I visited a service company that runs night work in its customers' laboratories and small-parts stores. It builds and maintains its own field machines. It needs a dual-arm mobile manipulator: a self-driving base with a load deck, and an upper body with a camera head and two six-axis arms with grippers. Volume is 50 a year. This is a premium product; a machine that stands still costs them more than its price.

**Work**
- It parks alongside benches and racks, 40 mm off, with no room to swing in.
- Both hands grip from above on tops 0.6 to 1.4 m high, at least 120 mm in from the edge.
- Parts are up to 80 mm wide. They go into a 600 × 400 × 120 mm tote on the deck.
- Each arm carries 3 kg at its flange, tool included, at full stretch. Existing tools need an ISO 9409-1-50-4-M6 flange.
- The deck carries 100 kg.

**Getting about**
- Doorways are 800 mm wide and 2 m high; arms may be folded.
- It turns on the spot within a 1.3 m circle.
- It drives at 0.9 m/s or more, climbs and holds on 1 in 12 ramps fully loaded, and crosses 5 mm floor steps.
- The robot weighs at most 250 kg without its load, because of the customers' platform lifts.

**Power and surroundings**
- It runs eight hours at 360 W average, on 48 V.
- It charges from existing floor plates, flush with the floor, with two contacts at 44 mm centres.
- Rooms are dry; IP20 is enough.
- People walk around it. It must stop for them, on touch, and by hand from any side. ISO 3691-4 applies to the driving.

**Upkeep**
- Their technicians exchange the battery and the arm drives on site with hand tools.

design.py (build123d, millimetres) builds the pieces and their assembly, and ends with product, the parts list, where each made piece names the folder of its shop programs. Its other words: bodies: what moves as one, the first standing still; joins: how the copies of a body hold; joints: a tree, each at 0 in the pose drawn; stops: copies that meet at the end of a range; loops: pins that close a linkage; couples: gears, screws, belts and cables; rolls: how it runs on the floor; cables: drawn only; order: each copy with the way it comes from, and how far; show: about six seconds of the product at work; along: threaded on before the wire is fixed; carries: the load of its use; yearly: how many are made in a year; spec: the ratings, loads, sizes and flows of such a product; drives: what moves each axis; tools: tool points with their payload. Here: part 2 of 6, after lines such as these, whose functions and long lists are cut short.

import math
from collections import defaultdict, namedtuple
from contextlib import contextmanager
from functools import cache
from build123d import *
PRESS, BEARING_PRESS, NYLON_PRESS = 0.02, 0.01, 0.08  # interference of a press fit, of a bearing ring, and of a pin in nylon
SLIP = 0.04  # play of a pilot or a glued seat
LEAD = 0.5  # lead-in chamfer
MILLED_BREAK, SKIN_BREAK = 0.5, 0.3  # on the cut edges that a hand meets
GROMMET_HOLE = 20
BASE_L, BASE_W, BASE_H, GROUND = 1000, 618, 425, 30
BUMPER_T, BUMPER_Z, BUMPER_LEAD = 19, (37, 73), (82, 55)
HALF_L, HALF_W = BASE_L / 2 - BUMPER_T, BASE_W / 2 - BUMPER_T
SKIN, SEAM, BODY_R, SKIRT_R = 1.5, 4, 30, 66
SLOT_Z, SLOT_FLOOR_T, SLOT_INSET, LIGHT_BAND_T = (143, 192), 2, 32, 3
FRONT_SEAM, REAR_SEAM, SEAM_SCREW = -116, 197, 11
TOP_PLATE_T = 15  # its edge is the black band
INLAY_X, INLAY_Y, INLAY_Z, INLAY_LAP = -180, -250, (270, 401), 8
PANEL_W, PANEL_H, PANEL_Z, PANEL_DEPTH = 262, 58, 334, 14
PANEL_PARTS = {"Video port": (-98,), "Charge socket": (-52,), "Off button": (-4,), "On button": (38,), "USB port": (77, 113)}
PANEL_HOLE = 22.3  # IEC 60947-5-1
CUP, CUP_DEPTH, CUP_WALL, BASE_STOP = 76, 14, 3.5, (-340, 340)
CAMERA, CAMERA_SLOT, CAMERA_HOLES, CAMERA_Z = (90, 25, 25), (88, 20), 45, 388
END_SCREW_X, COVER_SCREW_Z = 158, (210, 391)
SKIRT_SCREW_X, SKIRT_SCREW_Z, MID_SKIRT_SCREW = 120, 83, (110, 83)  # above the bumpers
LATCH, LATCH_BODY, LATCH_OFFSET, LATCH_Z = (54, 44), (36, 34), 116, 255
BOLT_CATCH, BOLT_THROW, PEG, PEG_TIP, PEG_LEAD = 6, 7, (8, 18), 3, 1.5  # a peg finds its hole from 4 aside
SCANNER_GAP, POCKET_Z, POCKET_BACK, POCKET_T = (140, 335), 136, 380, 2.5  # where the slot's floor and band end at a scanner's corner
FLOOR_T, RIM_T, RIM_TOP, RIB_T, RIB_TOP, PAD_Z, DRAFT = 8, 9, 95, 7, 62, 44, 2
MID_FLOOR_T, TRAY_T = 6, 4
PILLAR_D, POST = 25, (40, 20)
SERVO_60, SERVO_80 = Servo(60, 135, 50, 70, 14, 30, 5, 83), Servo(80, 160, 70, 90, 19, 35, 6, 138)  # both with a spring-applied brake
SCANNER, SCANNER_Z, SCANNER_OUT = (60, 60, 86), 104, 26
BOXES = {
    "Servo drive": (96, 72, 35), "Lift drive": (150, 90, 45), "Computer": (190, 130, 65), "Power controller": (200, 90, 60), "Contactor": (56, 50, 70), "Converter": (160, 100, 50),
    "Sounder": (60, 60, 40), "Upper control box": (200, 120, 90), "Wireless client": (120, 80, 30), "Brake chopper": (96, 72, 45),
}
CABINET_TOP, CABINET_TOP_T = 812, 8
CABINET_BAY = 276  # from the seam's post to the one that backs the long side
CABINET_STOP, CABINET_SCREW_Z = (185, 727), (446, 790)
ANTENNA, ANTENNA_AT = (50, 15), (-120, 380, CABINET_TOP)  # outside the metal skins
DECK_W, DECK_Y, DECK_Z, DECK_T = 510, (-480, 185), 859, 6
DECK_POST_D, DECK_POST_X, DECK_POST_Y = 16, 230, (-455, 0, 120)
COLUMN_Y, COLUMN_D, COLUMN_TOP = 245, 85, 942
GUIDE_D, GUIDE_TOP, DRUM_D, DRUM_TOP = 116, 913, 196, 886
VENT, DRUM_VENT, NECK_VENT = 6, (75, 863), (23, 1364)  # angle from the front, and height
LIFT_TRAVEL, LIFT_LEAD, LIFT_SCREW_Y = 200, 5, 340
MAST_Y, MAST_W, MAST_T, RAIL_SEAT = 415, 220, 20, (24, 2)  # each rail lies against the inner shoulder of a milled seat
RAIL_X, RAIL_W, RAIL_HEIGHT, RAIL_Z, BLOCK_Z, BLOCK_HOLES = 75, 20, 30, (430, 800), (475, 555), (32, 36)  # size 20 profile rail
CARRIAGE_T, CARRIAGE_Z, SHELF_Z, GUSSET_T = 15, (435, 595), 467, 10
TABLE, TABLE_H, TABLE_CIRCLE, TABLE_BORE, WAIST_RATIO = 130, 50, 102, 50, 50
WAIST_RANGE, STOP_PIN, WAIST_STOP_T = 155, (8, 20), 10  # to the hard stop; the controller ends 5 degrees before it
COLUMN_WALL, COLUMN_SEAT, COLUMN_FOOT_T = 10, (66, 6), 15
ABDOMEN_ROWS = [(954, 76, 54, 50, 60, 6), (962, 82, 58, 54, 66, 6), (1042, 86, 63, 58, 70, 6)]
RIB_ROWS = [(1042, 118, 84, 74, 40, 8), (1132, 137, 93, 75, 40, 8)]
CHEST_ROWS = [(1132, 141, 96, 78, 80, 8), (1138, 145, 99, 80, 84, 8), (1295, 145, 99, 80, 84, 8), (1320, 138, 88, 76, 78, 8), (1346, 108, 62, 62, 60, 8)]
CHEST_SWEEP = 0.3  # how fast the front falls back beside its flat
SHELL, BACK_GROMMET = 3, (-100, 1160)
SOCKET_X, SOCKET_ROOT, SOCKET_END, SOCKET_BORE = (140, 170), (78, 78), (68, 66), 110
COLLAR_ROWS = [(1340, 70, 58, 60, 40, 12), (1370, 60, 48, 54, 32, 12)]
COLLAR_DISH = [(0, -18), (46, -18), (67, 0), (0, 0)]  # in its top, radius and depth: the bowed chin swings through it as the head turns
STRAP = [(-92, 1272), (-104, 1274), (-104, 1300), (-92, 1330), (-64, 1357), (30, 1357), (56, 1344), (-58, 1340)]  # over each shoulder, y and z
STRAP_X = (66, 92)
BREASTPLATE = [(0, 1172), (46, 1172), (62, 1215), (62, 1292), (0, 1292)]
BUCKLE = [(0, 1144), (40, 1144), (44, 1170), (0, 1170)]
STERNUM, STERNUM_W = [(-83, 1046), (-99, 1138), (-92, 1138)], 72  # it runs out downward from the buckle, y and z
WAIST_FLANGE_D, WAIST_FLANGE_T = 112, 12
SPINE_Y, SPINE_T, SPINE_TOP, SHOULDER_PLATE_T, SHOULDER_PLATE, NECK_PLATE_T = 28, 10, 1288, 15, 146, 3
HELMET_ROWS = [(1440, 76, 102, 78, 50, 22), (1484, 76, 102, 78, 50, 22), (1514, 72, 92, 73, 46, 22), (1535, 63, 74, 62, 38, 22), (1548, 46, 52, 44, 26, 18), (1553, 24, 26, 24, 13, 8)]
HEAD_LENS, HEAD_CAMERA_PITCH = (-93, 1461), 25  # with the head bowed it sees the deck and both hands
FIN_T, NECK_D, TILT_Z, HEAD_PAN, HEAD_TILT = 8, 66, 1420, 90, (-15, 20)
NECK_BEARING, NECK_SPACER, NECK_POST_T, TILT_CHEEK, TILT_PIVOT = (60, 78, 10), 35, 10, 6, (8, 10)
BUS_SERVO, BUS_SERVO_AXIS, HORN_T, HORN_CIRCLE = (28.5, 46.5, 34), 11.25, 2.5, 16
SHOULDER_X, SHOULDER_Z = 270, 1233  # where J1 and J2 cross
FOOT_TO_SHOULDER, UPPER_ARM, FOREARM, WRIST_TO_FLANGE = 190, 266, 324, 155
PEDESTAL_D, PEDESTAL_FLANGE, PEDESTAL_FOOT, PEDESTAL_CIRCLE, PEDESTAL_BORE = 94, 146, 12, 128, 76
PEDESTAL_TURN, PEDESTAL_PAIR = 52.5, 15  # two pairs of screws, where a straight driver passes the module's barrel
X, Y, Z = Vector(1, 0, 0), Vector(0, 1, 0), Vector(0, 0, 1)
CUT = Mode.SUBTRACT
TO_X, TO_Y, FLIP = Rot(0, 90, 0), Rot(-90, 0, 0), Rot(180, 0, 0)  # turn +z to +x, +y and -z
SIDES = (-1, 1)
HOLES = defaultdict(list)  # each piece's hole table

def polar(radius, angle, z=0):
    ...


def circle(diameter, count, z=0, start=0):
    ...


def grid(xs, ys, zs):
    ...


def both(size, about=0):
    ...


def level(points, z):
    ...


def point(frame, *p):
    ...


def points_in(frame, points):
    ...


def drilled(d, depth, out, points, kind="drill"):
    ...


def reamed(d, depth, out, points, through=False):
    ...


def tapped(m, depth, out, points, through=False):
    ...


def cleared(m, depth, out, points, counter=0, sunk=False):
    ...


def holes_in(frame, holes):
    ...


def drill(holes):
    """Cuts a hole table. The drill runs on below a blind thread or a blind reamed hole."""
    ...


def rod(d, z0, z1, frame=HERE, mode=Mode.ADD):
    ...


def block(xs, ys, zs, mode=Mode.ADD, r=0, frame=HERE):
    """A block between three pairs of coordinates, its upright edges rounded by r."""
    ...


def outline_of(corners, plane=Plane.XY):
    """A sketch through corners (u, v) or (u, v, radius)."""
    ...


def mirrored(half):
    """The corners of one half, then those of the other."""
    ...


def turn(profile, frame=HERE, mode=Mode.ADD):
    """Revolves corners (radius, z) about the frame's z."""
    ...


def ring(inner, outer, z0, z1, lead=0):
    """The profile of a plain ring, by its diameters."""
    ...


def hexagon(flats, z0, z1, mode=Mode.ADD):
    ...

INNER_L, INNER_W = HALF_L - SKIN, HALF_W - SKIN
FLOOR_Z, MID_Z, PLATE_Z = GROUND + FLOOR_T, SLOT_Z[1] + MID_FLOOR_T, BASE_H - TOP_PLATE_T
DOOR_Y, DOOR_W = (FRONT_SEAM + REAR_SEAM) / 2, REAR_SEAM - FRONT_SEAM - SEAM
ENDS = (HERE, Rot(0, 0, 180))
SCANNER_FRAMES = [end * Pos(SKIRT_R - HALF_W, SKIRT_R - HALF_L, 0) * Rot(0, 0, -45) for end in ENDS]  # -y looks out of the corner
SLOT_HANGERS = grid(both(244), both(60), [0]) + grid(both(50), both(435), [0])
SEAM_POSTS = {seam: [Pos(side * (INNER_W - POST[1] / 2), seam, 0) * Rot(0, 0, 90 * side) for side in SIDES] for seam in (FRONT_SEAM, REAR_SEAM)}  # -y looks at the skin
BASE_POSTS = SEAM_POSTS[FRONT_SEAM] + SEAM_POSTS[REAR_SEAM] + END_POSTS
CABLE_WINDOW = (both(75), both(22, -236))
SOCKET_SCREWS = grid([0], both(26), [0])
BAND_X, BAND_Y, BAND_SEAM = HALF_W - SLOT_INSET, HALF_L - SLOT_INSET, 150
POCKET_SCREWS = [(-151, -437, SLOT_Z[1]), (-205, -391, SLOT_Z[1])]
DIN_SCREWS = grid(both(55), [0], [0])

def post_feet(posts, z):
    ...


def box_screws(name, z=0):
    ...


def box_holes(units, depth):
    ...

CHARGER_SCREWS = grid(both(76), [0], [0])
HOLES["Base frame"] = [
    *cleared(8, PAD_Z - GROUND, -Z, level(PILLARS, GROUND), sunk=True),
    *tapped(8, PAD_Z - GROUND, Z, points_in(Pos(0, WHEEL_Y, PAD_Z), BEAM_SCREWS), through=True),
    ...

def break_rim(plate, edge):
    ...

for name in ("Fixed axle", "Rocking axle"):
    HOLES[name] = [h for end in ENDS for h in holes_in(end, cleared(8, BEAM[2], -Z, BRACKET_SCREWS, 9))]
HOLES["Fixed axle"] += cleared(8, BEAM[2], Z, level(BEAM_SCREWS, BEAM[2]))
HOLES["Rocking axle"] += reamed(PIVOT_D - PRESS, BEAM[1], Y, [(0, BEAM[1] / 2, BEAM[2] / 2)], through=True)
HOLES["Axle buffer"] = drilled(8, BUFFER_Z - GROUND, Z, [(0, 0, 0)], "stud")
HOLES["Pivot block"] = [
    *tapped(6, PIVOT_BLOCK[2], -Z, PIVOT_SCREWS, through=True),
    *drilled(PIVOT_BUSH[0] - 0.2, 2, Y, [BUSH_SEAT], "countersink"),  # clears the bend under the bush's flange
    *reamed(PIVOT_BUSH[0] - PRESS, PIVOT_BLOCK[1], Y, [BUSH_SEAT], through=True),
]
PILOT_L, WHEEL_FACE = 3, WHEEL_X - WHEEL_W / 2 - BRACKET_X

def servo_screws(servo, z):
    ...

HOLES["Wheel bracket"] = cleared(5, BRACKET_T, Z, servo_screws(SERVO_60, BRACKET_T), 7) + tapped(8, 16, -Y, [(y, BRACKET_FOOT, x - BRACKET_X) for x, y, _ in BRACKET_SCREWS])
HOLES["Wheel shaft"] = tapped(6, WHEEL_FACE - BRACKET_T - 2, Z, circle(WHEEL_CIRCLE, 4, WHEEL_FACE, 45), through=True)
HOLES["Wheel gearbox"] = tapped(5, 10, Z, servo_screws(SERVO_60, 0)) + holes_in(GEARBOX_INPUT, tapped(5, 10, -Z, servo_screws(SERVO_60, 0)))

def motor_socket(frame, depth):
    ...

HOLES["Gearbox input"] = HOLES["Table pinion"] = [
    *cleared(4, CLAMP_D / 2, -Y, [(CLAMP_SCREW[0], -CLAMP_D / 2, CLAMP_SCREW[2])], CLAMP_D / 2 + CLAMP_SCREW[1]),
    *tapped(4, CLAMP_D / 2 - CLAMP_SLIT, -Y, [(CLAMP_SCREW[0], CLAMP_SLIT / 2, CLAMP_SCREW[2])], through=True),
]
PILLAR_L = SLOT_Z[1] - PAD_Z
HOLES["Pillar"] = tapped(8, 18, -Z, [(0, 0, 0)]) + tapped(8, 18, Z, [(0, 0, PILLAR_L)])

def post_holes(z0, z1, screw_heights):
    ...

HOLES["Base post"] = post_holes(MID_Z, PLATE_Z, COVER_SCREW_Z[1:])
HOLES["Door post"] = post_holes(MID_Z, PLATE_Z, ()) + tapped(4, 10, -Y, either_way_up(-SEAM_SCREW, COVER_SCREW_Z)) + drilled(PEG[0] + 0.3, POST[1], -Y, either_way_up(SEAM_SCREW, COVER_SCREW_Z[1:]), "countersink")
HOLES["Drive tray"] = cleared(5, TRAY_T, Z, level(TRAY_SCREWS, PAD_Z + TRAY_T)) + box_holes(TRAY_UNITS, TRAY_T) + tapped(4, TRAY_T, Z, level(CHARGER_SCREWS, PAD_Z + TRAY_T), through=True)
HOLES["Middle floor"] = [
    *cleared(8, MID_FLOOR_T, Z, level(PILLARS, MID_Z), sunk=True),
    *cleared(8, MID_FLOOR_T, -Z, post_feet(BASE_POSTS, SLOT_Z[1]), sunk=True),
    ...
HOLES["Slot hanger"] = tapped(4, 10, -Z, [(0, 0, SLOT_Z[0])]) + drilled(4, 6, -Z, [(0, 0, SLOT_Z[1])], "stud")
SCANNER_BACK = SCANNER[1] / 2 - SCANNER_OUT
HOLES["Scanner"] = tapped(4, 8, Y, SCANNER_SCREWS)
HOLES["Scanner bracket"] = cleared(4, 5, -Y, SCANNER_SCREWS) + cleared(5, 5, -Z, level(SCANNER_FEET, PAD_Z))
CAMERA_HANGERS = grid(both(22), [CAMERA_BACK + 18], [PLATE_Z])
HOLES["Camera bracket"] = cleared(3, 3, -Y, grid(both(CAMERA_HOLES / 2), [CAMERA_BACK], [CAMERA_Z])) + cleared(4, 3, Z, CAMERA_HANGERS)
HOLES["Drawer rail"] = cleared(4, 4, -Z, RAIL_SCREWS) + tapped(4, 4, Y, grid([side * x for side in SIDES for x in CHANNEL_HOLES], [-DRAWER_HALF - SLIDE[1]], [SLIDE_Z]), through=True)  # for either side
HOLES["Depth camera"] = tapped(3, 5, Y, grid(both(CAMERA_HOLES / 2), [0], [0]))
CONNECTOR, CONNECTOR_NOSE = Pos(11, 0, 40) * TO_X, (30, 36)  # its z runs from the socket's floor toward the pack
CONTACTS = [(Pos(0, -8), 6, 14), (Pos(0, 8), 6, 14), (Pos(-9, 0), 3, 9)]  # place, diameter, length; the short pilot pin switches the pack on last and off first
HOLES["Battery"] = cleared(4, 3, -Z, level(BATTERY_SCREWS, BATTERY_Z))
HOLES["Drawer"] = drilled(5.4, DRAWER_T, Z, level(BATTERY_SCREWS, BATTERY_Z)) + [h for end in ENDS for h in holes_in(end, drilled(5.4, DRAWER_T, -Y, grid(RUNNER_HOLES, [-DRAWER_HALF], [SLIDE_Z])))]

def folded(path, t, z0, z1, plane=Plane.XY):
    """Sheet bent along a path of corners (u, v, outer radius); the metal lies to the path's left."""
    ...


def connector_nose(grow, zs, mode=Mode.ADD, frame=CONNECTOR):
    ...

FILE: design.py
def make_battery_socket():
    """The battery plugs in as the drawer shuts. The pins stand in a shroud, and are dead without it."""
    with BuildPart() as socket:
        block(both(11), both(32), (0, 4), r=3)
        block(both(11), both(CONNECTOR_NOSE[1] / 2 + 3), (0, 60))
        connector_nose(3, (0, 17))
        connector_nose(0.3, (0, 17), CUT)
        for at, d, length in CONTACTS:
            turn([(0, 0), (d / 2, 0), (d / 2, length - 1), (d / 2 - 1, length), (0, length)], CONNECTOR * at)
        drill(cleared(4, 4, -Z, SOCKET_SCREWS))
    return socket.part


def make_box(name):
    """A boxed unit: base flange, finned case, and a row of sockets on its lid."""
    length, width, height = BOXES[name]
    with BuildPart() as box:
        block(both(length / 2 + 12), both(width / 2), (0, 2), r=3)
        block(both(length / 2), both(width / 2), (0, height), r=2)
        with Locations(*grid([0], range(-width // 2 + 6, -10, 7), [height])):
            Box(length, 3.5, 10, mode=CUT)
        block(both(length / 2 - 6), both(6), (height, height + 6))
        drill(cleared(4, 2, Z, box_screws(name, 2)))
    return box.part


def make_din_rail():
    """EN 60715, 35 x 7.5."""
    with BuildPart() as rail:
        extrude(outline_of(mirrored([(0, 0), (13.5, 0), (13.5, 6.5), (17.5, 6.5), (17.5, 7.5), (12.5, 7.5), (12.5, 1), (0, 1)]), Plane.YZ), 65, both=True)
        drill(cleared(4, 1, Z, level(DIN_SCREWS, 1)))
    return rail.part


def make_rail_unit(width):
    """A breaker, fuse block or relay that snaps over the rail's edges."""
    with BuildPart() as unit:
        extrude(outline_of(mirrored([(0, 7.5), (17.6, 7.5), (17.6, 6.5), (17, 6.5), (17.8, 3), (19, 3), (19, 16), (21, 16), (21, 3), (42, 3), (42, 54), (22, 54), (22, 72), (0, 72)]), Plane.YZ), width / 2, both=True)
        block(both(width / 2 - 4), both(4), (72, 80))
    return unit.part


CHARGER_H, CHARGER_GUIDE, CHARGER_STROKE = 80, 60, 35  # the shoe reaches a plate that lies flush in the floor


def make_charge_unit():
    with BuildPart() as unit:
        block(both(82), both(40), (0, 2), r=3)
        block(both(70), both(40), (0, CHARGER_H), r=3)
        block(both(40.2), both(20.2), (0, CHARGER_GUIDE), CUT, 4)
        drill(cleared(4, 2, Z, level(CHARGER_SCREWS, 2)))
    return unit.part


def make_charge_shoe():
    low = GROUND + 4 - PAD_Z - TRAY_T
    with BuildPart() as shoe:
        block(both(40), both(20), (low, CHARGER_GUIDE), r=4)
        for x in both(22):  # copper contacts
            block(both(12, x), both(15), (low - 3, low), r=2)
    return shoe.part


# ======== Base covers: each is drawn as if it were at the front ========


def end_path(seam, radius):
    return mirrored([(HALF_W, seam - SEAM / 2), (HALF_W, -HALF_L, radius)])[::-1]


def end_holes(xs, zs):
    return cleared(4, 2 * SKIN, -Y, grid(xs, [-HALF_L], zs))


def seam_holes(seam, zs):
    return [h for side in SIDES for h in cleared(4, SKIN, X * side, grid([side * HALF_W], [seam - SEAM_SCREW], zs))]


def on_end(x, z, behind=0):
    """On the front face, looking out."""
    return Pos(x, behind - HALF_L, z) * Rot(90, 0, 0)


def on_side(y, z, behind=0):
    return Pos(HALF_W - behind, y, z) * Rot(0, 0, 90) * Rot(90, 0, 0)


def window(frame, width, height, r):
    block(both(width / 2), both(height / 2), both(5), CUT, r, frame)


SKIRT_ZS, COVER_ZS = (GROUND, SLOT_Z[0] - SLOT_FLOOR_T), (SLOT_Z[1], PLATE_Z - 0.5)
PATHS = {}  # of the bent sheets
for which, seam in (("Front", FRONT_SEAM), ("Rear", -REAR_SEAM)):
    PATHS[f"{which} skirt"], PATHS[f"{which} cover"] = end_path(seam, SKIRT_R), end_path(seam, BODY_R)
    HOLES[f"{which} skirt"] = end_holes(both(SKIRT_SCREW_X), [SKIRT_SCREW_Z]) + seam_holes(seam, [SKIRT_SCREW_Z]) + drilled(6, SKIN, -Y, [(BUMPER_LEAD[0], -HALF_L, BUMPER_LEAD[1])])
    HOLES[f"{which} cover"] = seam_holes(seam, COVER_SCREW_Z)
HOLES["Inlay"] = cleared(4, SKIN, -Y, grid(both(END_SCREW_X), [-INNER_L], COVER_SCREW_Z[1:]))
HOLES["Rear cover"] += end_holes(both(END_SCREW_X), COVER_SCREW_Z[1:])
HOLES["Side skirt"] = cleared(4, SKIN, Z, grid(both(MID_SKIRT_SCREW[0]), [MID_SKIRT_SCREW[1]], [SKIN]))
HOLES["Door peg"] = tapped(4, 10, -Z, [(0, 0, 0)])
HOLES["Door"] = cleared(4, SKIN, Z, grid(both((DOOR_W + SEAM) / 2 - SEAM_SCREW), COVER_SCREW_Z[1:], [SKIN]))
PATHS["Inlay"] = [(INLAY_X - INLAY_LAP - 2, -INNER_L), (INNER_W, -INNER_L, BODY_R - SKIN), (INNER_W, INLAY_Y + INLAY_LAP)]
PATHS["Corner light band"] = [(-SCANNER_GAP[0], -BAND_Y), (BAND_X, -BAND_Y, SKIRT_R - SLOT_INSET), (BAND_X, -BAND_SEAM - SEAM)]


def break_skin(skin, edge):
    """Both sides of the outline and the windows, as the deburring belt leaves them; with 0 they stay as the laser cuts them."""
    if edge:
        across = lambda e: abs(e.length - SKIN) < 1e-3
        chamfer([e for face in skin.faces() if any(map(across, face.edges())) for e in face.edges() if not across(e)], edge)


def make_skirt(name, edge=SKIN_BREAK):
    with BuildPart() as skirt:
        folded(PATHS[name], SKIN, *SKIRT_ZS)
        block((-HALF_W, -SCANNER_GAP[0]), (-HALF_L, -SCANNER_GAP[1]), (POCKET_Z, SKIRT_ZS[1]), CUT)  # lower under the scan plane
        break_skin(skirt, edge)
        drill(HOLES[name])
    return skirt.part


def make_side_skirt(edge=SKIN_BREAK):
    with BuildPart() as skirt:
        block(both(DOOR_W / 2), SKIRT_ZS, (0, SKIN), r=1)
        break_skin(skirt, edge)
        drill(HOLES["Side skirt"])
    return skirt.part


def make_front_cover(edge=SKIN_BREAK):
    with BuildPart() as cover:
        folded(PATHS["Front cover"], SKIN, *COVER_ZS)
        block((INLAY_X, HALF_W), (-HALF_L, INLAY_Y), INLAY_Z, CUT)
        break_skin(cover, edge)
        drill(HOLES["Front cover"])
    return cover.part


def make_inlay(edge=SKIN_BREAK):
    with BuildPart() as inlay:
        folded(PATHS["Inlay"], SKIN, INLAY_Z[0] - INLAY_LAP, INLAY_Z[1] + INLAY_LAP)
        window(on_end(0, PANEL_Z), PANEL_W, PANEL_H, 3)
        window(on_end(0, CAMERA_Z), *CAMERA_SLOT, 9.5)
        window(on_side(*BASE_STOP), CUP, CUP, 3)
        break_skin(inlay, edge)
        drill(HOLES["Inlay"])
    return inlay.part


def make_rear_cover(edge=SKIN_BREAK):
    with BuildPart() as cover:
        folded(PATHS["Rear cover"], SKIN, *COVER_ZS)
        window(on_end(0, CAMERA_Z), *CAMERA_SLOT, 9.5)
        window(on_side(*BASE_STOP), CUP, CUP, 3)
        break_skin(cover, edge)
        drill(HOLES["Rear cover"])
    return cover.part


def make_door(edge=SKIN_BREAK):
    with BuildPart() as door:
        block(both(DOOR_W / 2), COVER_ZS, (0, SKIN), r=1)
        break_skin(door, edge)
        for x in both(LATCH_OFFSET):
            window(Pos(x, LATCH_Z), *LATCH_BODY, 2)
        drill(HOLES["Door"])
    return door.part


def make_door_peg():
    d, length = PEG
    with BuildPart() as peg:
        turn([(0, 0), (d / 2, 0), (d / 2, length - 7), (PEG_TIP / 2, length), (0, length)])
        drill(HOLES["Door peg"])
    return peg.part


BOLT_TIP, BOLT_Z = (DOOR_W + SEAM - POST[0]) / 2 - LATCH_OFFSET + BOLT_CATCH, (-POST[1] - 7.8, -POST[1] - 0.8)


def make_latch():
    edge = LATCH_BODY[0] / 2
    with BuildPart() as latch:
        block(both(LATCH[0] / 2), both(LATCH[1] / 2), (SKIN, SKIN + 2), r=3)
        block(both(edge), both(LATCH_BODY[1] / 2), (-13, SKIN), r=2)
        extrude(outline_of([(-edge, SKIN), (-edge, -13), (4 - edge, -13)], Plane.XZ), LATCH_BODY[1], both=True, mode=CUT)  # room to swing it in
        block((-7, edge), both(14), (BOLT_Z[0] - 3, 0), r=2)
        block((-13, 3), both(13), (-10, SKIN + 2), CUT, 2)
        block(both(edge), both(10.05), (BOLT_Z[0] - 0.05, BOLT_Z[1] + 0.05), CUT)
        block((0, 4), both(2), (BOLT_Z[0] - 1, BOLT_Z[1] + 1))  # the bolt's stop
    return latch.part


def make_latch_bolt():
    """It catches behind the post, and its ramp rides over the post's edge."""
    with BuildPart() as bolt:
        extrude(outline_of([(-5, BOLT_Z[0]), (BOLT_TIP - BOLT_THROW, BOLT_Z[0]), (BOLT_TIP, BOLT_Z[1] - 1), (BOLT_TIP - 2, BOLT_Z[1]), (-5, BOLT_Z[1])], Plane.XZ), 10, both=True)
        block((0, 4 + BOLT_THROW), both(2.2), BOLT_Z, CUT)
    return bolt.part


HOLES["Slot floor"] = cleared(4, SLOT_FLOOR_T, Z, level(SLOT_HANGERS, SLOT_Z[0]))


def make_slot_floor(edge=SKIN_BREAK):
    x, y, inner = SCANNER_GAP[0], SCANNER_GAP[1], BAND_X - LIGHT_BAND_T
    corners = [(-x, -HALF_L), (HALF_W, -HALF_L, SKIRT_R), (HALF_W, y), (inner, y), (inner, 100), (inner - 20, 80), (inner - 20, -80), (inner, -100)]
    corners += [(inner, LIGHT_BAND_T - BAND_Y, SKIRT_R - SLOT_INSET - LIGHT_BAND_T), (90, LIGHT_BAND_T - BAND_Y), (70, 23 - BAND_Y), (-70, 23 - BAND_Y), (-90, LIGHT_BAND_T - BAND_Y), (-x, LIGHT_BAND_T - BAND_Y)]
    with BuildPart() as floor:
        extrude(outline_of(corners, Plane.XY.offset(SLOT_Z[0])), -SLOT_FLOOR_T)
        break_rim(floor, edge)
        drill(HOLES["Slot floor"])
    return floor.part


def make_scanner_pocket():
    """Shuts the scanner's corner, so that no finger reaches the wheel behind it."""
    near, far, out_x, out_y = -SCANNER_GAP[0] - 0.5, -SCANNER_GAP[1] - 0.5, 0.5 - INNER_W, 0.5 - INNER_L
    wall = [(near, LIGHT_BAND_T - BAND_Y), (near, -POCKET_BACK, 6), (-250, -POCKET_BACK, 4), (LIGHT_BAND_T - BAND_X, far)]
    with BuildPart() as pocket:
        extrude(outline_of([(near, out_y), *wall[1:], (out_x, far), (out_x, out_y, SKIRT_R - SKIN - 0.5)], Plane.XY.offset(POCKET_Z)), -POCKET_T)
        block(both(SCANNER[0] / 2 + 1.5), (-SKIRT_R, SCANNER_BACK + 1.5), both(POCKET_T, POCKET_Z), CUT, 4, SCANNER_FRAMES[0])
        folded(wall, POCKET_T, POCKET_Z, SLOT_Z[1])
        for p in POCKET_SCREWS:
            block(both(9), both(9), (-4, 0), r=2, frame=Pos(p))
        drill(cleared(4, 4, Z, POCKET_SCREWS) + drilled(6, POCKET_T, Z, level(POCKET_SCREWS, POCKET_Z)))
    return pocket.part


def make_corner_light_band():
    with BuildPart() as band:
        folded(PATHS["Corner light band"], LIGHT_BAND_T, SLOT_Z[0], SLOT_Z[1] - 0.3)
    return band.part


def make_light_band(start, end):
    with BuildPart() as band:
        block((start, end), (SLOT_Z[0], SLOT_Z[1] - 0.3), (0, LIGHT_BAND_T))
    return band.part


def make_light_strip():
    with BuildPart() as strip:
        block(both(150), both(5), (0, 3))
    return strip.part


def make_bumper(seam):
    r, (low, high) = BUMPER_T - 3, BUMPER_Z
    with BuildPart() as bumper:
        with BuildLine():
            FilletPolyline(*[(c[0], c[1]) for c in end_path(seam + 12, SKIRT_R)], radius=SKIRT_R)
        sweep(outline_of([(-HALF_W, low), (-HALF_W - BUMPER_T, low, r), (-HALF_W - BUMPER_T, high, r), (-HALF_W, high)], Plane.XZ.offset(SEAM / 2 - seam - 12)))
        ends = bumper.edges().group_by(Axis.Y)[-1]
        fillet([e for e in ends if abs(e.center().X) > HALF_W + 0.1], 10)
    return bumper.part


def make_side_bumper():
    """In the side skirt's frame; it ends 1 short of the front and rear bumpers."""
    r, (low, high), top = BUMPER_T - 3, BUMPER_Z, SKIN + BUMPER_T
    with BuildPart() as bumper:
        extrude(outline_of([(low, SKIN), (high, SKIN), (high, top, r), (low, top, r)], Plane.YZ), DOOR_W / 2 - 9, both=True)
    return bumper.part


def recess(width, height, depth):
    """A flanged tray behind a window; z = 0 is the back of the skin."""
    block(both(width / 2 + 8), both(height / 2 + 8), (-2, 0), r=4)
    block(both(width / 2 + CUP_WALL), both(height / 2 + CUP_WALL), (-depth - CUP_WALL, 0), r=3 + CUP_WALL)
    block(both(width / 2), both(height / 2), (-depth, 0), CUT, 3)


def make_button_panel():
    with BuildPart() as panel:
        recess(PANEL_W, PANEL_H, PANEL_DEPTH)
        drill(drilled(PANEL_HOLE, CUP_WALL, Z, grid([x for xs in PANEL_PARTS.values() for x in xs], [0], [-PANEL_DEPTH])))
    return panel.part


def make_stop_cup():
    with BuildPart() as cup:
        recess(CUP, CUP, CUP_DEPTH)
        drill(drilled(PANEL_HOLE, CUP_WALL, Z, [(0, 0, -CUP_DEPTH)]))
    return cup.part


# Fronts of the 22 mm panel parts, from the panel outward
FRONTS = {
    "Stop button": [(15, 0), (15, 11), (11, 11), (11, 15), (21, 18), (21, 32, 4), (0, 34)],
    "Video port": [(18, 0), (18, 14, 2), (0, 14)],
    "Charge socket": [(19, 0), (19, 4), (16, 4), (16, 15, 2), (0, 15)],
    "Off button": [(14, 0), (14, 9), (11, 10), (11, 13, 1), (0, 13)],
    "On button": [(14, 0), (14, 9), (11, 10), (11, 11), (0, 11)],
    "USB port": [(15, 0), (15, 3), (12, 3), (12, 11), (8, 11), (8, 4), (0, 4)],
}
PANEL_PART_DEPTH = 40
for name in FRONTS:
    HOLES[name] = drilled(22, 12, Z, [(0, 0, 0)], "stud")
HOLES["Panel nut"] = tapped(22, 5, Z, [(0, 0, 0)], through=True)


def make_panel_part(name):
    with BuildPart() as fitting:
        turn([(0, -PANEL_PART_DEPTH), (10, -PANEL_PART_DEPTH), (10, -12), (11, -12), (11, 0), *FRONTS[name]])
    return fitting.part


def make_panel_nut():
    with BuildPart() as nut:
        hexagon(27, -5, 0)
        drill(HOLES["Panel nut"])
    return nut.part


def make_port_cap():
    with BuildPart() as cap:
        turn([(11.7, 3), (17, 3), (17, 15, 2), (0, 15), (0, 12), (11.7, 12)])
    return cap.part


# ======== Cabinet and deck ========

ROOF_Z = CABINET_TOP - CABINET_TOP_T
COLUMN, LIFT_SCREW = Pos(0, COLUMN_Y), Pos(0, LIFT_SCREW_Y)
CABINET_POSTS = [Pos(0, y) * post for y in (0, CABINET_BAY) for post in SEAM_POSTS[FRONT_SEAM]] + [end * Pos(x, POST[1] / 2 - INNER_L, 0) for end in ENDS for x in both(110)]
CABINET_FEET = [point(post, x, 0, 0) for post in CABINET_POSTS for x in both(14)]
DECK_POSTS = grid(both(DECK_POST_X), DECK_POST_Y, [0])
MAST_SCREWS = grid((-95, -35, 35, 95), [MAST_Y + MAST_T / 2], [0])
SHELF_PILLARS = grid(both(245), (-400, -190), [0])
UPPER_SHELF_Z = BASE_H + PILLAR_L
LIFT_MOTOR_Z, MOTOR_FLANGE_D, MOTOR_FLANGE_NECK, SUPPORT_PILOT = 352, 104, 60, 36
SUPPORT_SCREWS = circle(44, 4, 0, 45)  # FK12
GUIDE_SCREWS, DRUM_SCREWS = circle(134, 4, 0, 45), circle(DRUM_D - 14, 3, 0, 90)
LOOP_WINDOW = ((-185, 35), both(32, COLUMN_Y))
PLATE_UNITS = [(name, Pos(x, y, BASE_H) * Rot(0, 0, 90)) for name, x, y in (("Upper control box", -195, 70), ("Lift drive", 195, 140), ("Servo drive", 195, -30), ("Brake chopper", -195, -110))]
SHELF_UNITS = [("Computer", Pos(-90, -335, UPPER_SHELF_Z + TRAY_T)), ("Wireless client", Pos(130, -335, UPPER_SHELF_Z + TRAY_T))]

HOLES["Base top"] = [
    *cleared(8, TOP_PLATE_T, Z, post_feet(BASE_POSTS[2:], BASE_H), 9),
    *cleared(5, TOP_PLATE_T, -Z, level(CABINET_FEET, PLATE_Z), 6),
    *cleared(8, TOP_PLATE_T, -Z, level(MAST_SCREWS + SHELF_PILLARS, PLATE_Z), 9),
    *tapped(4, TOP_PLATE_T, Z, level([p for end in ENDS for p in points_in(end, CAMERA_HANGERS)], BASE_H), through=True),
    *cleared(6, TOP_PLATE_T, Z, points_in(LIFT_SCREW, servo_screws(SERVO_80, BASE_H)), 7),
    *box_holes(PLATE_UNITS, TOP_PLATE_T),
]


def make_base_top(edge=MILLED_BREAK):
    zs = (PLATE_Z, BASE_H)
    with BuildPart() as plate:
        block(both(HALF_W), both(HALF_L), zs, r=BODY_R)
        break_rim(plate, edge)
        for xs, ys in (CABLE_WINDOW, LOOP_WINDOW, (both(110), (-170, 170)), (both(200), (-400, -300)), ((130, 240), (270, 390))):
            block(xs, ys, zs, CUT, 15)
        rod(MOTOR_FLANGE_NECK + 1, *zs, LIFT_SCREW, CUT)
        drill(HOLES["Base top"])
    return plate.part


HOLES["Cabinet post"] = post_holes(BASE_H, ROOF_Z, CABINET_SCREW_Z)[1:] + tapped(5, 13, -Z, grid(both(14), [0], [BASE_H]))


def make_cabinet_post():
    with BuildPart() as post:
        block(both(POST[0] / 2), both(POST[1] / 2), (BASE_H, ROOF_Z))
        drill(HOLES["Cabinet post"])
    return post.part


HOLES["Shelf"] = cleared(8, TRAY_T, -Z, level(SHELF_PILLARS, UPPER_SHELF_Z)) + box_holes(SHELF_UNITS, TRAY_T)


def make_shelf():
    zs = (UPPER_SHELF_Z, UPPER_SHELF_Z + TRAY_T)
    with BuildPart() as shelf:
        block(both(262), (-420, -170), zs, r=10)
        block(*CABLE_WINDOW, zs, CUT, 15)
        drill(HOLES["Shelf"])
    return shelf.part


for which, seam in (("Front", FRONT_SEAM), ("Rear", -FRONT_SEAM)):
    PATHS[f"{which} skin"], HOLES[f"{which} skin"] = end_path(seam, BODY_R), seam_holes(seam, CABINET_SCREW_Z)


def make_cabinet_skin(name, edge=SKIN_BREAK):
    with BuildPart() as skin:
        folded(PATHS[name], SKIN, BASE_H + 0.5, ROOF_Z - 0.5)
        window(on_end(*CABINET_STOP), CUP, CUP, 3)
        break_skin(skin, edge)
        drill(HOLES[name])
    return skin.part


HOLES["Cabinet top"] = [
    *cleared(8, CABINET_TOP_T, Z, post_feet(CABINET_POSTS, CABINET_TOP) + level(MAST_SCREWS, CABINET_TOP), sunk=True),
    *cleared(6, CABINET_TOP_T, -Z, level(DECK_POSTS, ROOF_Z), sunk=True),
    *tapped(6, CABINET_TOP_T, Z, points_in(COLUMN, level(GUIDE_SCREWS, CABINET_TOP)), through=True),
    *cleared(4, CABINET_TOP_T, Z, points_in(COLUMN, level(DRUM_SCREWS, CABINET_TOP))),
    *drilled(12, CABINET_TOP_T, Z, [ANTENNA_AT]),
]


def make_cabinet_top(edge=MILLED_BREAK):
    with BuildPart() as plate:
        block(both(HALF_W), both(HALF_L), (ROOF_Z, CABINET_TOP), r=BODY_R)
        break_rim(plate, edge)
        rod(COLUMN_D + 7, ROOF_Z, CABINET_TOP, COLUMN, CUT)
        drill(HOLES["Cabinet top"])
    return plate.part


def make_antenna():
    d, height = ANTENNA
    with BuildPart() as puck:
        turn([(0, 0), (d / 2, 0), (d / 2 - 2, height, 6), (0, height)])
    return puck.part


HOLES["Deck"] = cleared(6, DECK_T, Z, level(DECK_POSTS, DECK_Z + DECK_T), sunk=True)
HOLES["Deck post"] = tapped(6, 14, -Z, [(0, 0, CABINET_TOP)]) + tapped(6, 14, Z, [(0, 0, DECK_Z)])


def make_deck(edge=MILLED_BREAK):
    with BuildPart() as deck:
        block(both(DECK_W / 2), DECK_Y, (DECK_Z, DECK_Z + DECK_T), r=10)
        rod(DRUM_D + 8, DECK_Z, DECK_Z + DECK_T, COLUMN, CUT)
        break_rim(deck, edge)
        drill(HOLES["Deck"])
    return deck.part


def make_deck_post():
    with BuildPart() as post:
        rod(DECK_POST_D, CABINET_TOP, DECK_Z)
        drill(HOLES["Deck post"])
    return post.part


BUSH_D, BUSH_L, GUIDE_FOOT = 97, 40, 11
BUSH_TOP = GUIDE_TOP - 15
COLUMN_GUIDE = [
    (BUSH_D / 2 + LEAD, CABINET_TOP), (75, CABINET_TOP), (75, CABINET_TOP + GUIDE_FOOT), (GUIDE_D / 2, CABINET_TOP + GUIDE_FOOT), (GUIDE_D / 2, GUIDE_TOP - 14), (COLUMN_D / 2 + 4, GUIDE_TOP),
    (COLUMN_D / 2 + 1, GUIDE_TOP), (COLUMN_D / 2 + 1, BUSH_TOP), (BUSH_D / 2, BUSH_TOP), (BUSH_D / 2, CABINET_TOP + LEAD),
]
# The bush stands on the cabinet's top, so that it can't creep out; it is relieved below its running length
GUIDE_BUSH = [(COLUMN_D / 2 + 1.5, BUSH_TOP - BUSH_L - 3), (COLUMN_D / 2 + 1.5, CABINET_TOP), *ring(COLUMN_D + 0.4, BUSH_D + NYLON_PRESS, CABINET_TOP, BUSH_TOP, 1)[2:], (COLUMN_D / 2 + 0.2, BUSH_TOP - BUSH_L)]
HOLES["Column guide"] = drilled(8, GUIDE_FOOT, -Z, level(GUIDE_SCREWS, CABINET_TOP))  # wide, to set the guide to the column


def make_column_guide():
    with BuildPart() as guide:
        turn(COLUMN_GUIDE)
        drill(HOLES["Column guide"])
    return guide.part


def make_guide_bush():
    with BuildPart() as bush:
        turn(GUIDE_BUSH)
    return bush.part


def vent(r, angle, z):
    return drilled(VENT, 10, Vector(polar(1, angle - 90)), [polar(r, angle - 90, z)])


def make_column_drum():
    r = DRUM_D / 2
    with BuildPart() as drum:
        turn([(r - SHELL, CABINET_TOP), (r, CABINET_TOP), (r, DRUM_TOP, 10), (GUIDE_D / 2 + 0.5, DRUM_TOP), (GUIDE_D / 2 + 0.5, DRUM_TOP - SHELL), (r - SHELL, DRUM_TOP - SHELL, 10 - SHELL)])
        for p in DRUM_SCREWS:
            rod(11, CABINET_TOP, CABINET_TOP + 14, Pos(p))
        drill(drilled(5, 10, -Z, level(DRUM_SCREWS, CABINET_TOP)) + vent(r, *DRUM_VENT))
    return drum.part


# ======== Lift and waist ========

RAIL_Y, RAIL_SHOULDER = MAST_Y + RAIL_SEAT[1], RAIL_X - RAIL_W / 2
CARRIAGE_BACK = RAIL_Y - RAIL_HEIGHT
CARRIAGE_FRONT, TABLE_Z = CARRIAGE_BACK - CARRIAGE_T, SHELF_Z + CARRIAGE_T
COLUMN_Z = TABLE_Z + TABLE_H + COLUMN_FOOT_T
RAIL_HOLES = range(RAIL_Z[0] + 35, RAIL_Z[1], 60)
GUSSET_X = (MAST_W - GUSSET_T) / 2
GUSSET_BACK, GUSSET_FOOT = (TABLE_Z + 35, TABLE_Z + 85), (CARRIAGE_FRONT - 130, CARRIAGE_FRONT - 40)
SHELF_SCREWS = grid((-75, -30, 30, 75), [CARRIAGE_FRONT], [SHELF_Z + CARRIAGE_T / 2])
BLOCK_SCREWS = [p for x in both(RAIL_X) for z in BLOCK_Z for p in grid(both(BLOCK_HOLES[0] / 2, x), [CARRIAGE_FRONT], both(BLOCK_HOLES[1] / 2, z))]
NUT_SCREWS, TABLE_SCREWS = circle(38, 4, 0, 45), grid(both(56), both(56), [0])
COLUMN_SCREWS = [polar((COLUMN_D - COLUMN_WALL) / 2, a + b) for a in (0, 180) for b in (-32, 0, 32)]
LIMIT_SWITCHES = [Pos(0, MAST_Y, z) * Rot(90, 0, 0) for z in (CARRIAGE_Z[0], CARRIAGE_Z[1] + LIFT_TRAVEL)]  # the plate's edge is over one at each end of the travel
WAIST_MOTOR = Pos(0, -TABLE / 2 - 16, SERVO_60.frame / 2 + 1) * TO_Y
WAIST_STOP = COLUMN * Pos(0, 0, COLUMN_Z + 1)
WAIST_STOP_SCREWS = grid(both(30), [CARRIAGE_BACK], [WAIST_STOP.position.Z + WAIST_STOP_T / 2])

HOLES["Mast"] = [
    *tapped(8, 18, -Z, level(MAST_SCREWS, BASE_H)), *tapped(8, 18, Z, level(MAST_SCREWS, ROOF_Z)),
    *cleared(6, MAST_T, -Y, grid(both(RAIL_X), [MAST_Y], RAIL_HOLES)), *[h for f in LIMIT_SWITCHES for h in holes_in(f, tapped(3, 9, Z, [(10, 0, 0)]))],
]
HOLES["Lift rail"] = tapped(6, 12, Y, grid([0], [RAIL_Y], RAIL_HOLES))
HOLES["Rail block"] = tapped(5, 6, -Y, grid(both(BLOCK_HOLES[0] / 2), [CARRIAGE_BACK], both(BLOCK_HOLES[1] / 2)))
CARRIAGE_SCREWS = [(x, CARRIAGE_BACK, z) for x, _, z in SHELF_SCREWS] + grid(both(GUSSET_X), [CARRIAGE_BACK], GUSSET_BACK)
HOLES["Carriage plate"] = cleared(5, CARRIAGE_T, -Y, BLOCK_SCREWS) + cleared(5, CARRIAGE_T, Y, CARRIAGE_SCREWS[:4], 6) + cleared(5, CARRIAGE_T, Y, CARRIAGE_SCREWS[4:] + WAIST_STOP_SCREWS)
HOLES["Carriage shelf"] = [
    *tapped(5, 13, Y, SHELF_SCREWS), *cleared(5, CARRIAGE_T, -Z, grid(both(GUSSET_X), GUSSET_FOOT, [SHELF_Z])),
    *tapped(5, CARRIAGE_T, Z, points_in(LIFT_SCREW, level(NUT_SCREWS, TABLE_Z)), through=True), *tapped(6, CARRIAGE_T, Z, points_in(COLUMN, level(TABLE_SCREWS, TABLE_Z)), through=True),
]
HOLES["Gusset"] = tapped(5, 12, Y, grid([0], [CARRIAGE_FRONT], GUSSET_BACK)) + tapped(5, 12, -Z, grid([0], GUSSET_FOOT, [TABLE_Z]))


def make_mast():
    with BuildPart() as mast:
        block(both(MAST_W / 2), (MAST_Y, MAST_Y + MAST_T), (BASE_H, ROOF_Z))
        block(both(40), both(120), (0, MAST_T), CUT, 20, Pos(0, MAST_Y, (BASE_H + ROOF_Z) / 2) * TO_Y)
        for side in SIDES:
            block((side * RAIL_SHOULDER, side * (RAIL_SHOULDER + RAIL_SEAT[0])), (MAST_Y, RAIL_Y), (BASE_H, ROOF_Z), CUT)
        drill(HOLES["Mast"])
    return mast.part


def rail_section(gap):
    half = RAIL_W / 2 + gap
    return outline_of(mirrored([(half, RAIL_Y), (half, RAIL_Y - 6), (half - 2.7, RAIL_Y - 9), (half - 2.7, RAIL_Y - 11), (half, RAIL_Y - 14), (half, RAIL_Y - 17.5 - gap)]))


def make_lift_rail():
    with BuildPart() as rail:
        extrude(Pos(0, 0, RAIL_Z[0]) * rail_section(0), RAIL_Z[1] - RAIL_Z[0])
        drill(HOLES["Lift rail"])
    return rail.part


def make_rail_block():
    with BuildPart() as runner:
        block(both(22), (CARRIAGE_BACK, RAIL_Y - 4.6), both(25.25))
        block(both(21), (CARRIAGE_BACK + 1, RAIL_Y - 4.6), both(38.75))
        extrude(rail_section(0.05), 40, both=True, mode=CUT)
        drill(HOLES["Rail block"])
    return runner.part


def make_carriage_plate():
    with BuildPart() as plate:
        block(both(MAST_W / 2), (CARRIAGE_FRONT, CARRIAGE_BACK), CARRIAGE_Z)
        drill(HOLES["Carriage plate"])
    return plate.part


def make_carriage_shelf():
    with BuildPart() as shelf:
        block(both(MAST_W / 2), (COLUMN_Y - TABLE / 2 - 2, CARRIAGE_FRONT), (SHELF_Z, TABLE_Z))
        rod(TABLE_BORE + 10, SHELF_Z, TABLE_Z, COLUMN, CUT)
        rod(28.5, SHELF_Z, TABLE_Z, LIFT_SCREW, CUT)
        drill(HOLES["Carriage shelf"])
    return shelf.part


def make_gusset():
    toe = GUSSET_FOOT[0] - 15
    with BuildPart() as gusset:
        extrude(outline_of([(toe, TABLE_Z), (CARRIAGE_FRONT, TABLE_Z), (CARRIAGE_FRONT, CARRIAGE_Z[1] - 10), (CARRIAGE_FRONT - 22, CARRIAGE_Z[1] - 10, 8), (toe, TABLE_Z + 20, 8)], Plane.YZ), GUSSET_T / 2, both=True)
        drill(HOLES["Gusset"])
    return gusset.part


SUPPORT_TOP = BASE_H + 15


def make_ball_screw():
    with BuildPart() as screw:
        rod(16, SUPPORT_TOP + 1, SHELF_Z + LIFT_TRAVEL + 60)
        rod(12, LIFT_MOTOR_Z + 53, SUPPORT_TOP + 1)
        rod(10, LIFT_MOTOR_Z + 38, SUPPORT_TOP)
    return screw.part


def make_ball_nut():
    with BuildPart() as nut:
        turn([(8.1, SHELF_Z - 10), (24, SHELF_Z - 10), (24, SHELF_Z), (14, SHELF_Z), (14, SHELF_Z + 40), (8.1, SHELF_Z + 40)])
        drill(cleared(5, 10, Z, level(NUT_SCREWS, SHELF_Z)))
    return nut.part

def make_screw_support():
    with BuildPart() as support:
        block(both(22), both(22), (BASE_H, SUPPORT_TOP), r=4)
        rod(SUPPORT_PILOT, BASE_H - 12, BASE_H)
        rod(19.4, PLATE_Z, SUPPORT_TOP, mode=CUT)
        drill(cleared(4, 15, Z, level(SUPPORT_SCREWS, SUPPORT_TOP), 5))
    return support.part


def make_coupling():
    with BuildPart() as coupling:
        turn([(SERVO_80.shaft / 2 - 0.01, 14), (20, 14), (20, 30), (17, 30), (17, 37), (20, 37), (20, 52), (4.99, 52), (4.99, 36), (SERVO_80.shaft / 2 - 0.01, 36)])
    return coupling.part


# The motor's pilot and the screw support's are bored in one chucking, so that both shafts are in line
MOTOR_SEAT, SUPPORT_SEAT = (SERVO_80.pilot + SLIP) / 2, (SUPPORT_PILOT + SLIP) / 2
MOTOR_FLANGE = [
    (MOTOR_SEAT + LEAD, LIFT_MOTOR_Z), (MOTOR_FLANGE_D / 2 - 1, LIFT_MOTOR_Z), (MOTOR_FLANGE_D / 2, LIFT_MOTOR_Z + 1), (MOTOR_FLANGE_D / 2, PLATE_Z), (MOTOR_FLANGE_NECK / 2, PLATE_Z),
    (MOTOR_FLANGE_NECK / 2, BASE_H - LEAD), (MOTOR_FLANGE_NECK / 2 - LEAD, BASE_H), (SUPPORT_SEAT + LEAD, BASE_H), (SUPPORT_SEAT, BASE_H - LEAD), (SUPPORT_SEAT, PLATE_Z - 3),
    (24, PLATE_Z - 3), (24, LIFT_MOTOR_Z + PILOT_L + 1), (MOTOR_SEAT, LIFT_MOTOR_Z + PILOT_L + 1), (MOTOR_SEAT, LIFT_MOTOR_Z + LEAD),
]
HOLES["Motor flange"] = [
    *tapped(6, 14, -Z, servo_screws(SERVO_80, LIFT_MOTOR_Z)), *tapped(6, 14, Z, servo_screws(SERVO_80, PLATE_Z)), *tapped(4, 12, Z, level(SUPPORT_SCREWS, BASE_H)),
    *drilled(12, 44, X, grid([MOTOR_FLANGE_D / 2], [13], (LIFT_MOTOR_Z + 22, LIFT_MOTOR_Z + 44))),  # for a key to the coupling's clamp screws
]


def make_motor_flange():
    with BuildPart() as flange:
        turn(MOTOR_FLANGE)
        drill(HOLES["Motor flange"])
    return flange.part


def make_limit_switch():
    with BuildPart() as switch:
        block(both(16), both(8), (0, 8), r=2)
        rod(12, 0, MAST_Y - CARRIAGE_BACK - 1.5, Pos(-7, 0))
        drill(cleared(3, 8, Z, [(10, 0, 8)]))
    return switch.part


HOLES["Rotary table"] = holes_in(WAIST_MOTOR, tapped(5, 10, -Z, servo_screws(SERVO_60, 0)))
HOLES["Table top"] = tapped(5, 8, Z, circle(TABLE_CIRCLE, 6, TABLE_H), through=True)


def make_rotary_table():
    with BuildPart() as case:
        block(both(TABLE / 2), both(TABLE / 2), (0, 12), r=5)
        rod(TABLE - 2, 0, TABLE_H - 9)
        block(both(31), both(31), (0, 20), frame=WAIST_MOTOR)
        rod(87, 0, TABLE_H, mode=CUT)
        motor_socket(WAIST_MOTOR, 42)
        drill(HOLES["Rotary table"] + cleared(6, 12, -Z, TABLE_SCREWS))
    return case.part


def make_table_top():
    with BuildPart() as top:
        turn([(TABLE_BORE / 2, 1), (43, 1), (43, TABLE_H - 7.5), (58, TABLE_H - 7.5), (58, TABLE_H), (TABLE_BORE / 2, TABLE_H)])
        drill(HOLES["Table top"])
    return top.part


COLUMN_SPIGOT = (COLUMN_SEAT[0] - SLIP) / 2
COLUMN_END = [(COLUMN_D / 2 - COLUMN_WALL, COLUMN_SEAT[1] + 1), (COLUMN_SEAT[0] / 2, COLUMN_SEAT[1]), (COLUMN_SEAT[0] / 2, 0), (COLUMN_D / 2 - LEAD, 0), (COLUMN_D / 2, LEAD)]
COLUMN_TUBE = [*[(r, COLUMN_Z + z) for r, z in COLUMN_END], *[(r, COLUMN_TOP - z) for r, z in COLUMN_END[::-1]]]
STOP_PIN_AT = polar(TABLE_CIRCLE / 2, 270, COLUMN_FOOT_T)
COLUMN_FOOT = [
    (21, -3), (TABLE_BORE / 2 - LEAD, -3), (TABLE_BORE / 2 - SLIP, LEAD - 3), (TABLE_BORE / 2 - SLIP, 0), (58, 0), (58, COLUMN_FOOT_T),
    (COLUMN_SPIGOT, COLUMN_FOOT_T), (COLUMN_SPIGOT, COLUMN_FOOT_T + 3), (COLUMN_SPIGOT - 1, COLUMN_FOOT_T + 4), (21, COLUMN_FOOT_T + 4),
]
HOLES["Column foot"] = cleared(5, COLUMN_FOOT_T, -Z, COLUMN_SCREWS, 6) + cleared(5, COLUMN_FOOT_T, Z, circle(TABLE_CIRCLE, 6, COLUMN_FOOT_T), 6) + reamed(STOP_PIN[0] - PRESS, STOP_PIN[1] / 2, Z, [STOP_PIN_AT])
HOLES["Column"] = tapped(5, 14, -Z, level(COLUMN_SCREWS, COLUMN_Z)) + tapped(5, 15, Z, level(COLUMN_SCREWS, COLUMN_TOP))


def make_column_foot():
    with BuildPart() as foot:
        turn(COLUMN_FOOT)
        drill(HOLES["Column foot"])
    return foot.part


def make_column():
    with BuildPart() as column:
        turn(COLUMN_TUBE)
        drill(HOLES["Column"])
    return column.part


HOLES["Waist stop"] = holes_in(WAIST_STOP.inverse() * Pos(0, -CARRIAGE_T), tapped(5, 12, Y, WAIST_STOP_SCREWS))


def make_waist_stop():
    """The pin in the column's foot meets one of its flanks squarely."""
    lean = math.radians(180 - WAIST_RANGE)
    flank = [(y * math.tan(lean) - STOP_PIN[0] / 2 / math.cos(lean), y, 2) for y in (COLUMN_D / 2 + 1.5, CARRIAGE_FRONT - COLUMN_Y)]
    with BuildPart() as stop:
        extrude(outline_of(mirrored(flank)), WAIST_STOP_T)
        rod(22, 0, WAIST_STOP_T, Pos(0, LIFT_SCREW_Y - COLUMN_Y), CUT)
        drill(HOLES["Waist stop"])
    return stop.part


# ======== Torso, about the column's axis ========

SPINE_Z, FOOT_X = COLUMN_TOP + WAIST_FLANGE_T, SHOULDER_X - FOOT_TO_SHOULDER
SPINE_X, SPINE_MID, SPINE_OUT = FOOT_X - SHOULDER_PLATE_T, SPINE_Y + SPINE_T / 2, SPINE_Y + SPINE_T
SPINE_FEET, SPINE_HEADS, SPINE_SIDES = (-22, 0, 22), both(40), (-20, 20)
ABDOMEN_SCREWS = grid(both(48), [0], [SPINE_Z])
CHEST_SCREWS, BACK_SCREWS = grid(both(20), [0], (1100, 1270)), grid(both(36), [0], (1160, 1262))
NECK_Z = SPINE_TOP + NECK_PLATE_T
NECK_SCREWS, NECK_GROMMET = grid(SPINE_HEADS, both(SPINE_MID), [NECK_Z]), (-28, -12, NECK_Z)
BUS_SERVO_SCREWS = grid(both(11), (-7, 23), [0])
WAIST_FLANGE = [
    (21, COLUMN_TOP - 4), (COLUMN_SPIGOT - 1, COLUMN_TOP - 4), (COLUMN_SPIGOT, COLUMN_TOP - 3), (COLUMN_SPIGOT, COLUMN_TOP), (WAIST_FLANGE_D / 2 - 7, COLUMN_TOP),
    (WAIST_FLANGE_D / 2, SPINE_Z - 5), (WAIST_FLANGE_D / 2, SPINE_Z), (21, SPINE_Z),
]
HOLES["Waist flange"] = [
    *cleared(5, WAIST_FLANGE_T, Z, level(COLUMN_SCREWS, SPINE_Z)), *tapped(3, 6, Z, ABDOMEN_SCREWS),
    *cleared(6, WAIST_FLANGE_T + 4, -Z, grid(SPINE_FEET, both(SPINE_MID), [COLUMN_TOP - 4]), 10.5),
]


def make_waist_flange():
    with BuildPart() as flange:
        turn(WAIST_FLANGE)
        drill(HOLES["Waist flange"])
    return flange.part


for name in ("Front spine", "Rear spine"):
    HOLES[name] = tapped(6, 16, -Z, grid(SPINE_FEET, [0], [SPINE_Z])) + tapped(4, 12, Z, grid(SPINE_HEADS, [0], [SPINE_TOP]))
    HOLES[name] += [h for side in SIDES for h in tapped(6, 14, X * side, [(side * SPINE_X, 0, SHOULDER_Z + z) for z in SPINE_SIDES])]
HOLES["Front spine"] += cleared(4, SPINE_T, Y, [(x, SPINE_T / 2, z) for x, _, z in CHEST_SCREWS])
HOLES["Rear spine"] += drilled(12, SPINE_T, Y, [(x, SPINE_T / 2, z) for x, _, z in CHEST_SCREWS]) + tapped(4, SPINE_T, Y, [(x, SPINE_T / 2, z) for x, _, z in BACK_SCREWS], through=True)
SHOULDER_PLATE_SCREWS = grid(SPINE_SIDES, both(SPINE_MID), [0])
ARM_SCREWS = [p for angle in both(PEDESTAL_PAIR, -PEDESTAL_TURN) for p in circle(PEDESTAL_CIRCLE, 2, 0, angle)]
ARM_DOWELS = circle(PEDESTAL_CIRCLE, 2, 0, 90 - PEDESTAL_TURN)
HOLES["Shoulder plate"] = tapped(8, SHOULDER_PLATE_T, Z, ARM_SCREWS, through=True) + cleared(6, SHOULDER_PLATE_T, Z, SHOULDER_PLATE_SCREWS, 7) + reamed(6 - PRESS, 6, Z, ARM_DOWELS)
HOLES["Neck plate"] = cleared(4, NECK_PLATE_T, Z, NECK_SCREWS) + cleared(2.5, NECK_PLATE_T, Z, level(BUS_SERVO_SCREWS, NECK_Z)) + drilled(GROMMET_HOLE, NECK_PLATE_T, Z, [NECK_GROMMET])


def make_spine(name):
    with BuildPart() as spine:
        extrude(outline_of(mirrored([(32, SPINE_Z), (32, 1080, 40), (SPINE_X, SHOULDER_Z - SHOULDER_PLATE / 2), (SPINE_X, SPINE_TOP)]), Plane.XZ), SPINE_T / 2, both=True)
        drill(HOLES[name])
    return spine.part


def make_shoulder_plate():
    with BuildPart() as plate:
        rod(SHOULDER_PLATE, -SHOULDER_PLATE_T, 0)
        rod(40, -SHOULDER_PLATE_T, 0, mode=CUT)
        drill(HOLES["Shoulder plate"])
    return plate.part


def make_neck_plate():
    with BuildPart() as plate:
        block(both(50), both(42), (SPINE_TOP, NECK_Z), r=6)
        drill(HOLES["Neck plate"])
    return plate.part


def faceted(rows, wall=0, ends=(0, 0), sweep=CHEST_SWEEP, ruled=True, mode=CUT):
    """A body through rows; with a wall, the room inside it is cut, its first and last rows shifted by ends."""
    sections = []
    for k, (z, half, front, back, flat, r) in enumerate(rows):
        z += ends[0] * (k == 0) + ends[1] * (k == len(rows) - 1)
        fall, corner = (half - flat) * sweep, (half - flat) * max(sweep, 0.3) + 2
        half, front, back, flat, r = half - wall, front - wall, back - wall, flat - wall / 4, r - wall
        sections.append(outline_of(mirrored([(flat, -front, r), (half, fall - front, r), (half, back - corner, r), (half - corner, back, r)]), Plane.XY.offset(z)))
    loft(sections, ruled=ruled, mode=mode if wall else Mode.ADD)


def make_grommet():
    r = GROMMET_HOLE / 2
    with BuildPart() as grommet:
        turn([(r - 2.5, -SHELL - 2), (r - 0.5, -SHELL - 2), (r + 0.8, -SHELL), (r, -SHELL), (r, 0), (r + 2.5, 0), (r + 2.5, 2), (r - 2.5, 2)])
    return grommet.part


def make_abdomen():  # a piece of its own, to fit the printer
    with BuildPart() as shell:
        faceted(ABDOMEN_ROWS)
        faceted(ABDOMEN_ROWS, SHELL, (SHELL, 0))
        block(both(43), both(SPINE_OUT + 1), both(SHELL + 1, SPINE_Z), CUT, 4)
        drill(cleared(3, SHELL, -Z, ABDOMEN_SCREWS))
    return shell.part


def raised(half, y0, y1, bevel, x=0):
    """A bevelled pad on the chest, from half its outline."""
    middle = sum(z for _, z in half) / len(half)
    top = [(max(u - bevel, 0), z + math.copysign(bevel / 2, middle - z)) for u, z in half]
    loft([outline_of([(x + u, z) for u, z in mirrored(corners) if u], Plane.XZ.offset(y)) for corners, y in ((half, y0), (top, y1))], ruled=True)


def octagon(x, half_y, half_z, corner=26):
    return outline_of(mirrored([(half_y - corner, SHOULDER_Z - half_z), (half_y, SHOULDER_Z - half_z + corner / 2), (half_y, SHOULDER_Z + half_z - corner), (half_y - corner, SHOULDER_Z + half_z)]), Plane.YZ.offset(x))


@cache
def torso_shell():
    front, collar_top = CHEST_ROWS[1][2], Pos(0, 0, COLLAR_ROWS[1][0])
    with BuildPart() as shell:
        for rows in (RIB_ROWS, CHEST_ROWS):
            faceted(rows)
        faceted(COLLAR_ROWS, sweep=0.9)
        for side in SIDES:
            loft([octagon(side * SOCKET_X[0], *SOCKET_ROOT), octagon(side * SOCKET_X[1], *SOCKET_END)], ruled=True)
            extrude(outline_of(STRAP, Plane.YZ.offset(side * STRAP_X[0])), side * (STRAP_X[1] - STRAP_X[0]))
        raised(BREASTPLATE, front - 1, front + 6, 5)
        raised(BUCKLE, front - 1, front + 4, 3)
        extrude(outline_of(STERNUM, Plane.YZ), STERNUM_W / 2, both=True)
        faceted(RIB_ROWS, SHELL, (SHELL, SHELL))
        faceted(CHEST_ROWS, SHELL, (SHELL, -SHELL))
        with BuildPart(mode=CUT):
            faceted(COLLAR_ROWS, SHELL, (0, -SHELL), 0.9, mode=Mode.ADD)
            turn(COLLAR_DISH, collar_top * Pos(0, 0, -SHELL), CUT)
        turn(COLLAR_DISH, collar_top, CUT)
        block(both(ABDOMEN_ROWS[-1][1] - 8), both(ABDOMEN_ROWS[-1][3] - 8), both(SHELL + 1, RIB_ROWS[0][0]), CUT, 8)
        rod(SOCKET_BORE, *both(SOCKET_X[1]), Pos(0, 0, SHOULDER_Z) * TO_X, CUT)
        rod(NECK_D + 14, COLLAR_ROWS[0][0], COLLAR_ROWS[1][0], mode=CUT)
        extrude(outline_of([(-70, CHEST_ROWS[-1][0] + 2), (-20, CHEST_ROWS[-1][0] + 2), (10, COLLAR_ROWS[1][0] + 1), (-70, COLLAR_ROWS[1][0] + 1)], Plane.YZ), 48, both=True, mode=CUT)  # the collar dips under the chin
    return shell.part


def make_chest():
    with BuildPart() as chest:
        add(torso_shell())
        split(bisect_by=Plane.XZ.offset(0.25), keep=Keep.TOP)
        for x, _, z in CHEST_SCREWS:
            rod(12, SPINE_OUT, CHEST_ROWS[1][2] - 1 if z > RIB_ROWS[1][0] else RIB_ROWS[1][2] - 4, Pos(x, 0, z) * Rot(90, 0, 0))
        drill(drilled(5, 9, Y, [(x, -SPINE_OUT, z) for x, _, z in CHEST_SCREWS]))
    return chest.part


def make_back():
    outside = CHEST_ROWS[1][3]
    with BuildPart() as back:
        add(torso_shell())
        split(bisect_by=Plane.XZ.offset(-0.25), keep=Keep.BOTTOM)
        for x, _, z in BACK_SCREWS:
            rod(14, SPINE_OUT, outside - 1, Pos(x, 0, z) * TO_Y)
        drill(cleared(4, outside - SPINE_OUT, Y, [(x, outside, z) for x, _, z in BACK_SCREWS], outside - SPINE_OUT - 4) + drilled(GROMMET_HOLE, SHELL, Y, [(BACK_GROMMET[0], outside, BACK_GROMMET[1])]))
    return back.part


# ======== Neck and head ========

HORN_Z = BUS_SERVO[2] + HORN_T
NECK_FOOT = NECK_Z + HORN_Z
TILT_SERVO = Plane((-BUS_SERVO[2] / 2, 0, TILT_Z), x_dir=-Y, z_dir=X).location
CHEEK = 4
BROW_Z = HELMET_ROWS[0][0]
HEAD_CAMERA = Pos(0, *HEAD_LENS) * Rot(HEAD_CAMERA_PITCH, 0, 0) * Pos(0, CAMERA[1], 0)
HELMET_SCREWS = grid(both(36), (-40, 30), [BROW_Z + CHEEK])
JAW_SCREWS = grid(both(16), [60], [BROW_Z - 10])
VISOR_SCREWS = grid(both(42), [-58], [BROW_Z - 9])
RING_Z, RING_SEAT = (NECK_Z + NECK_SPACER, NECK_FOOT + NECK_BEARING[2]), (NECK_BEARING[1] + SLIP) / 2
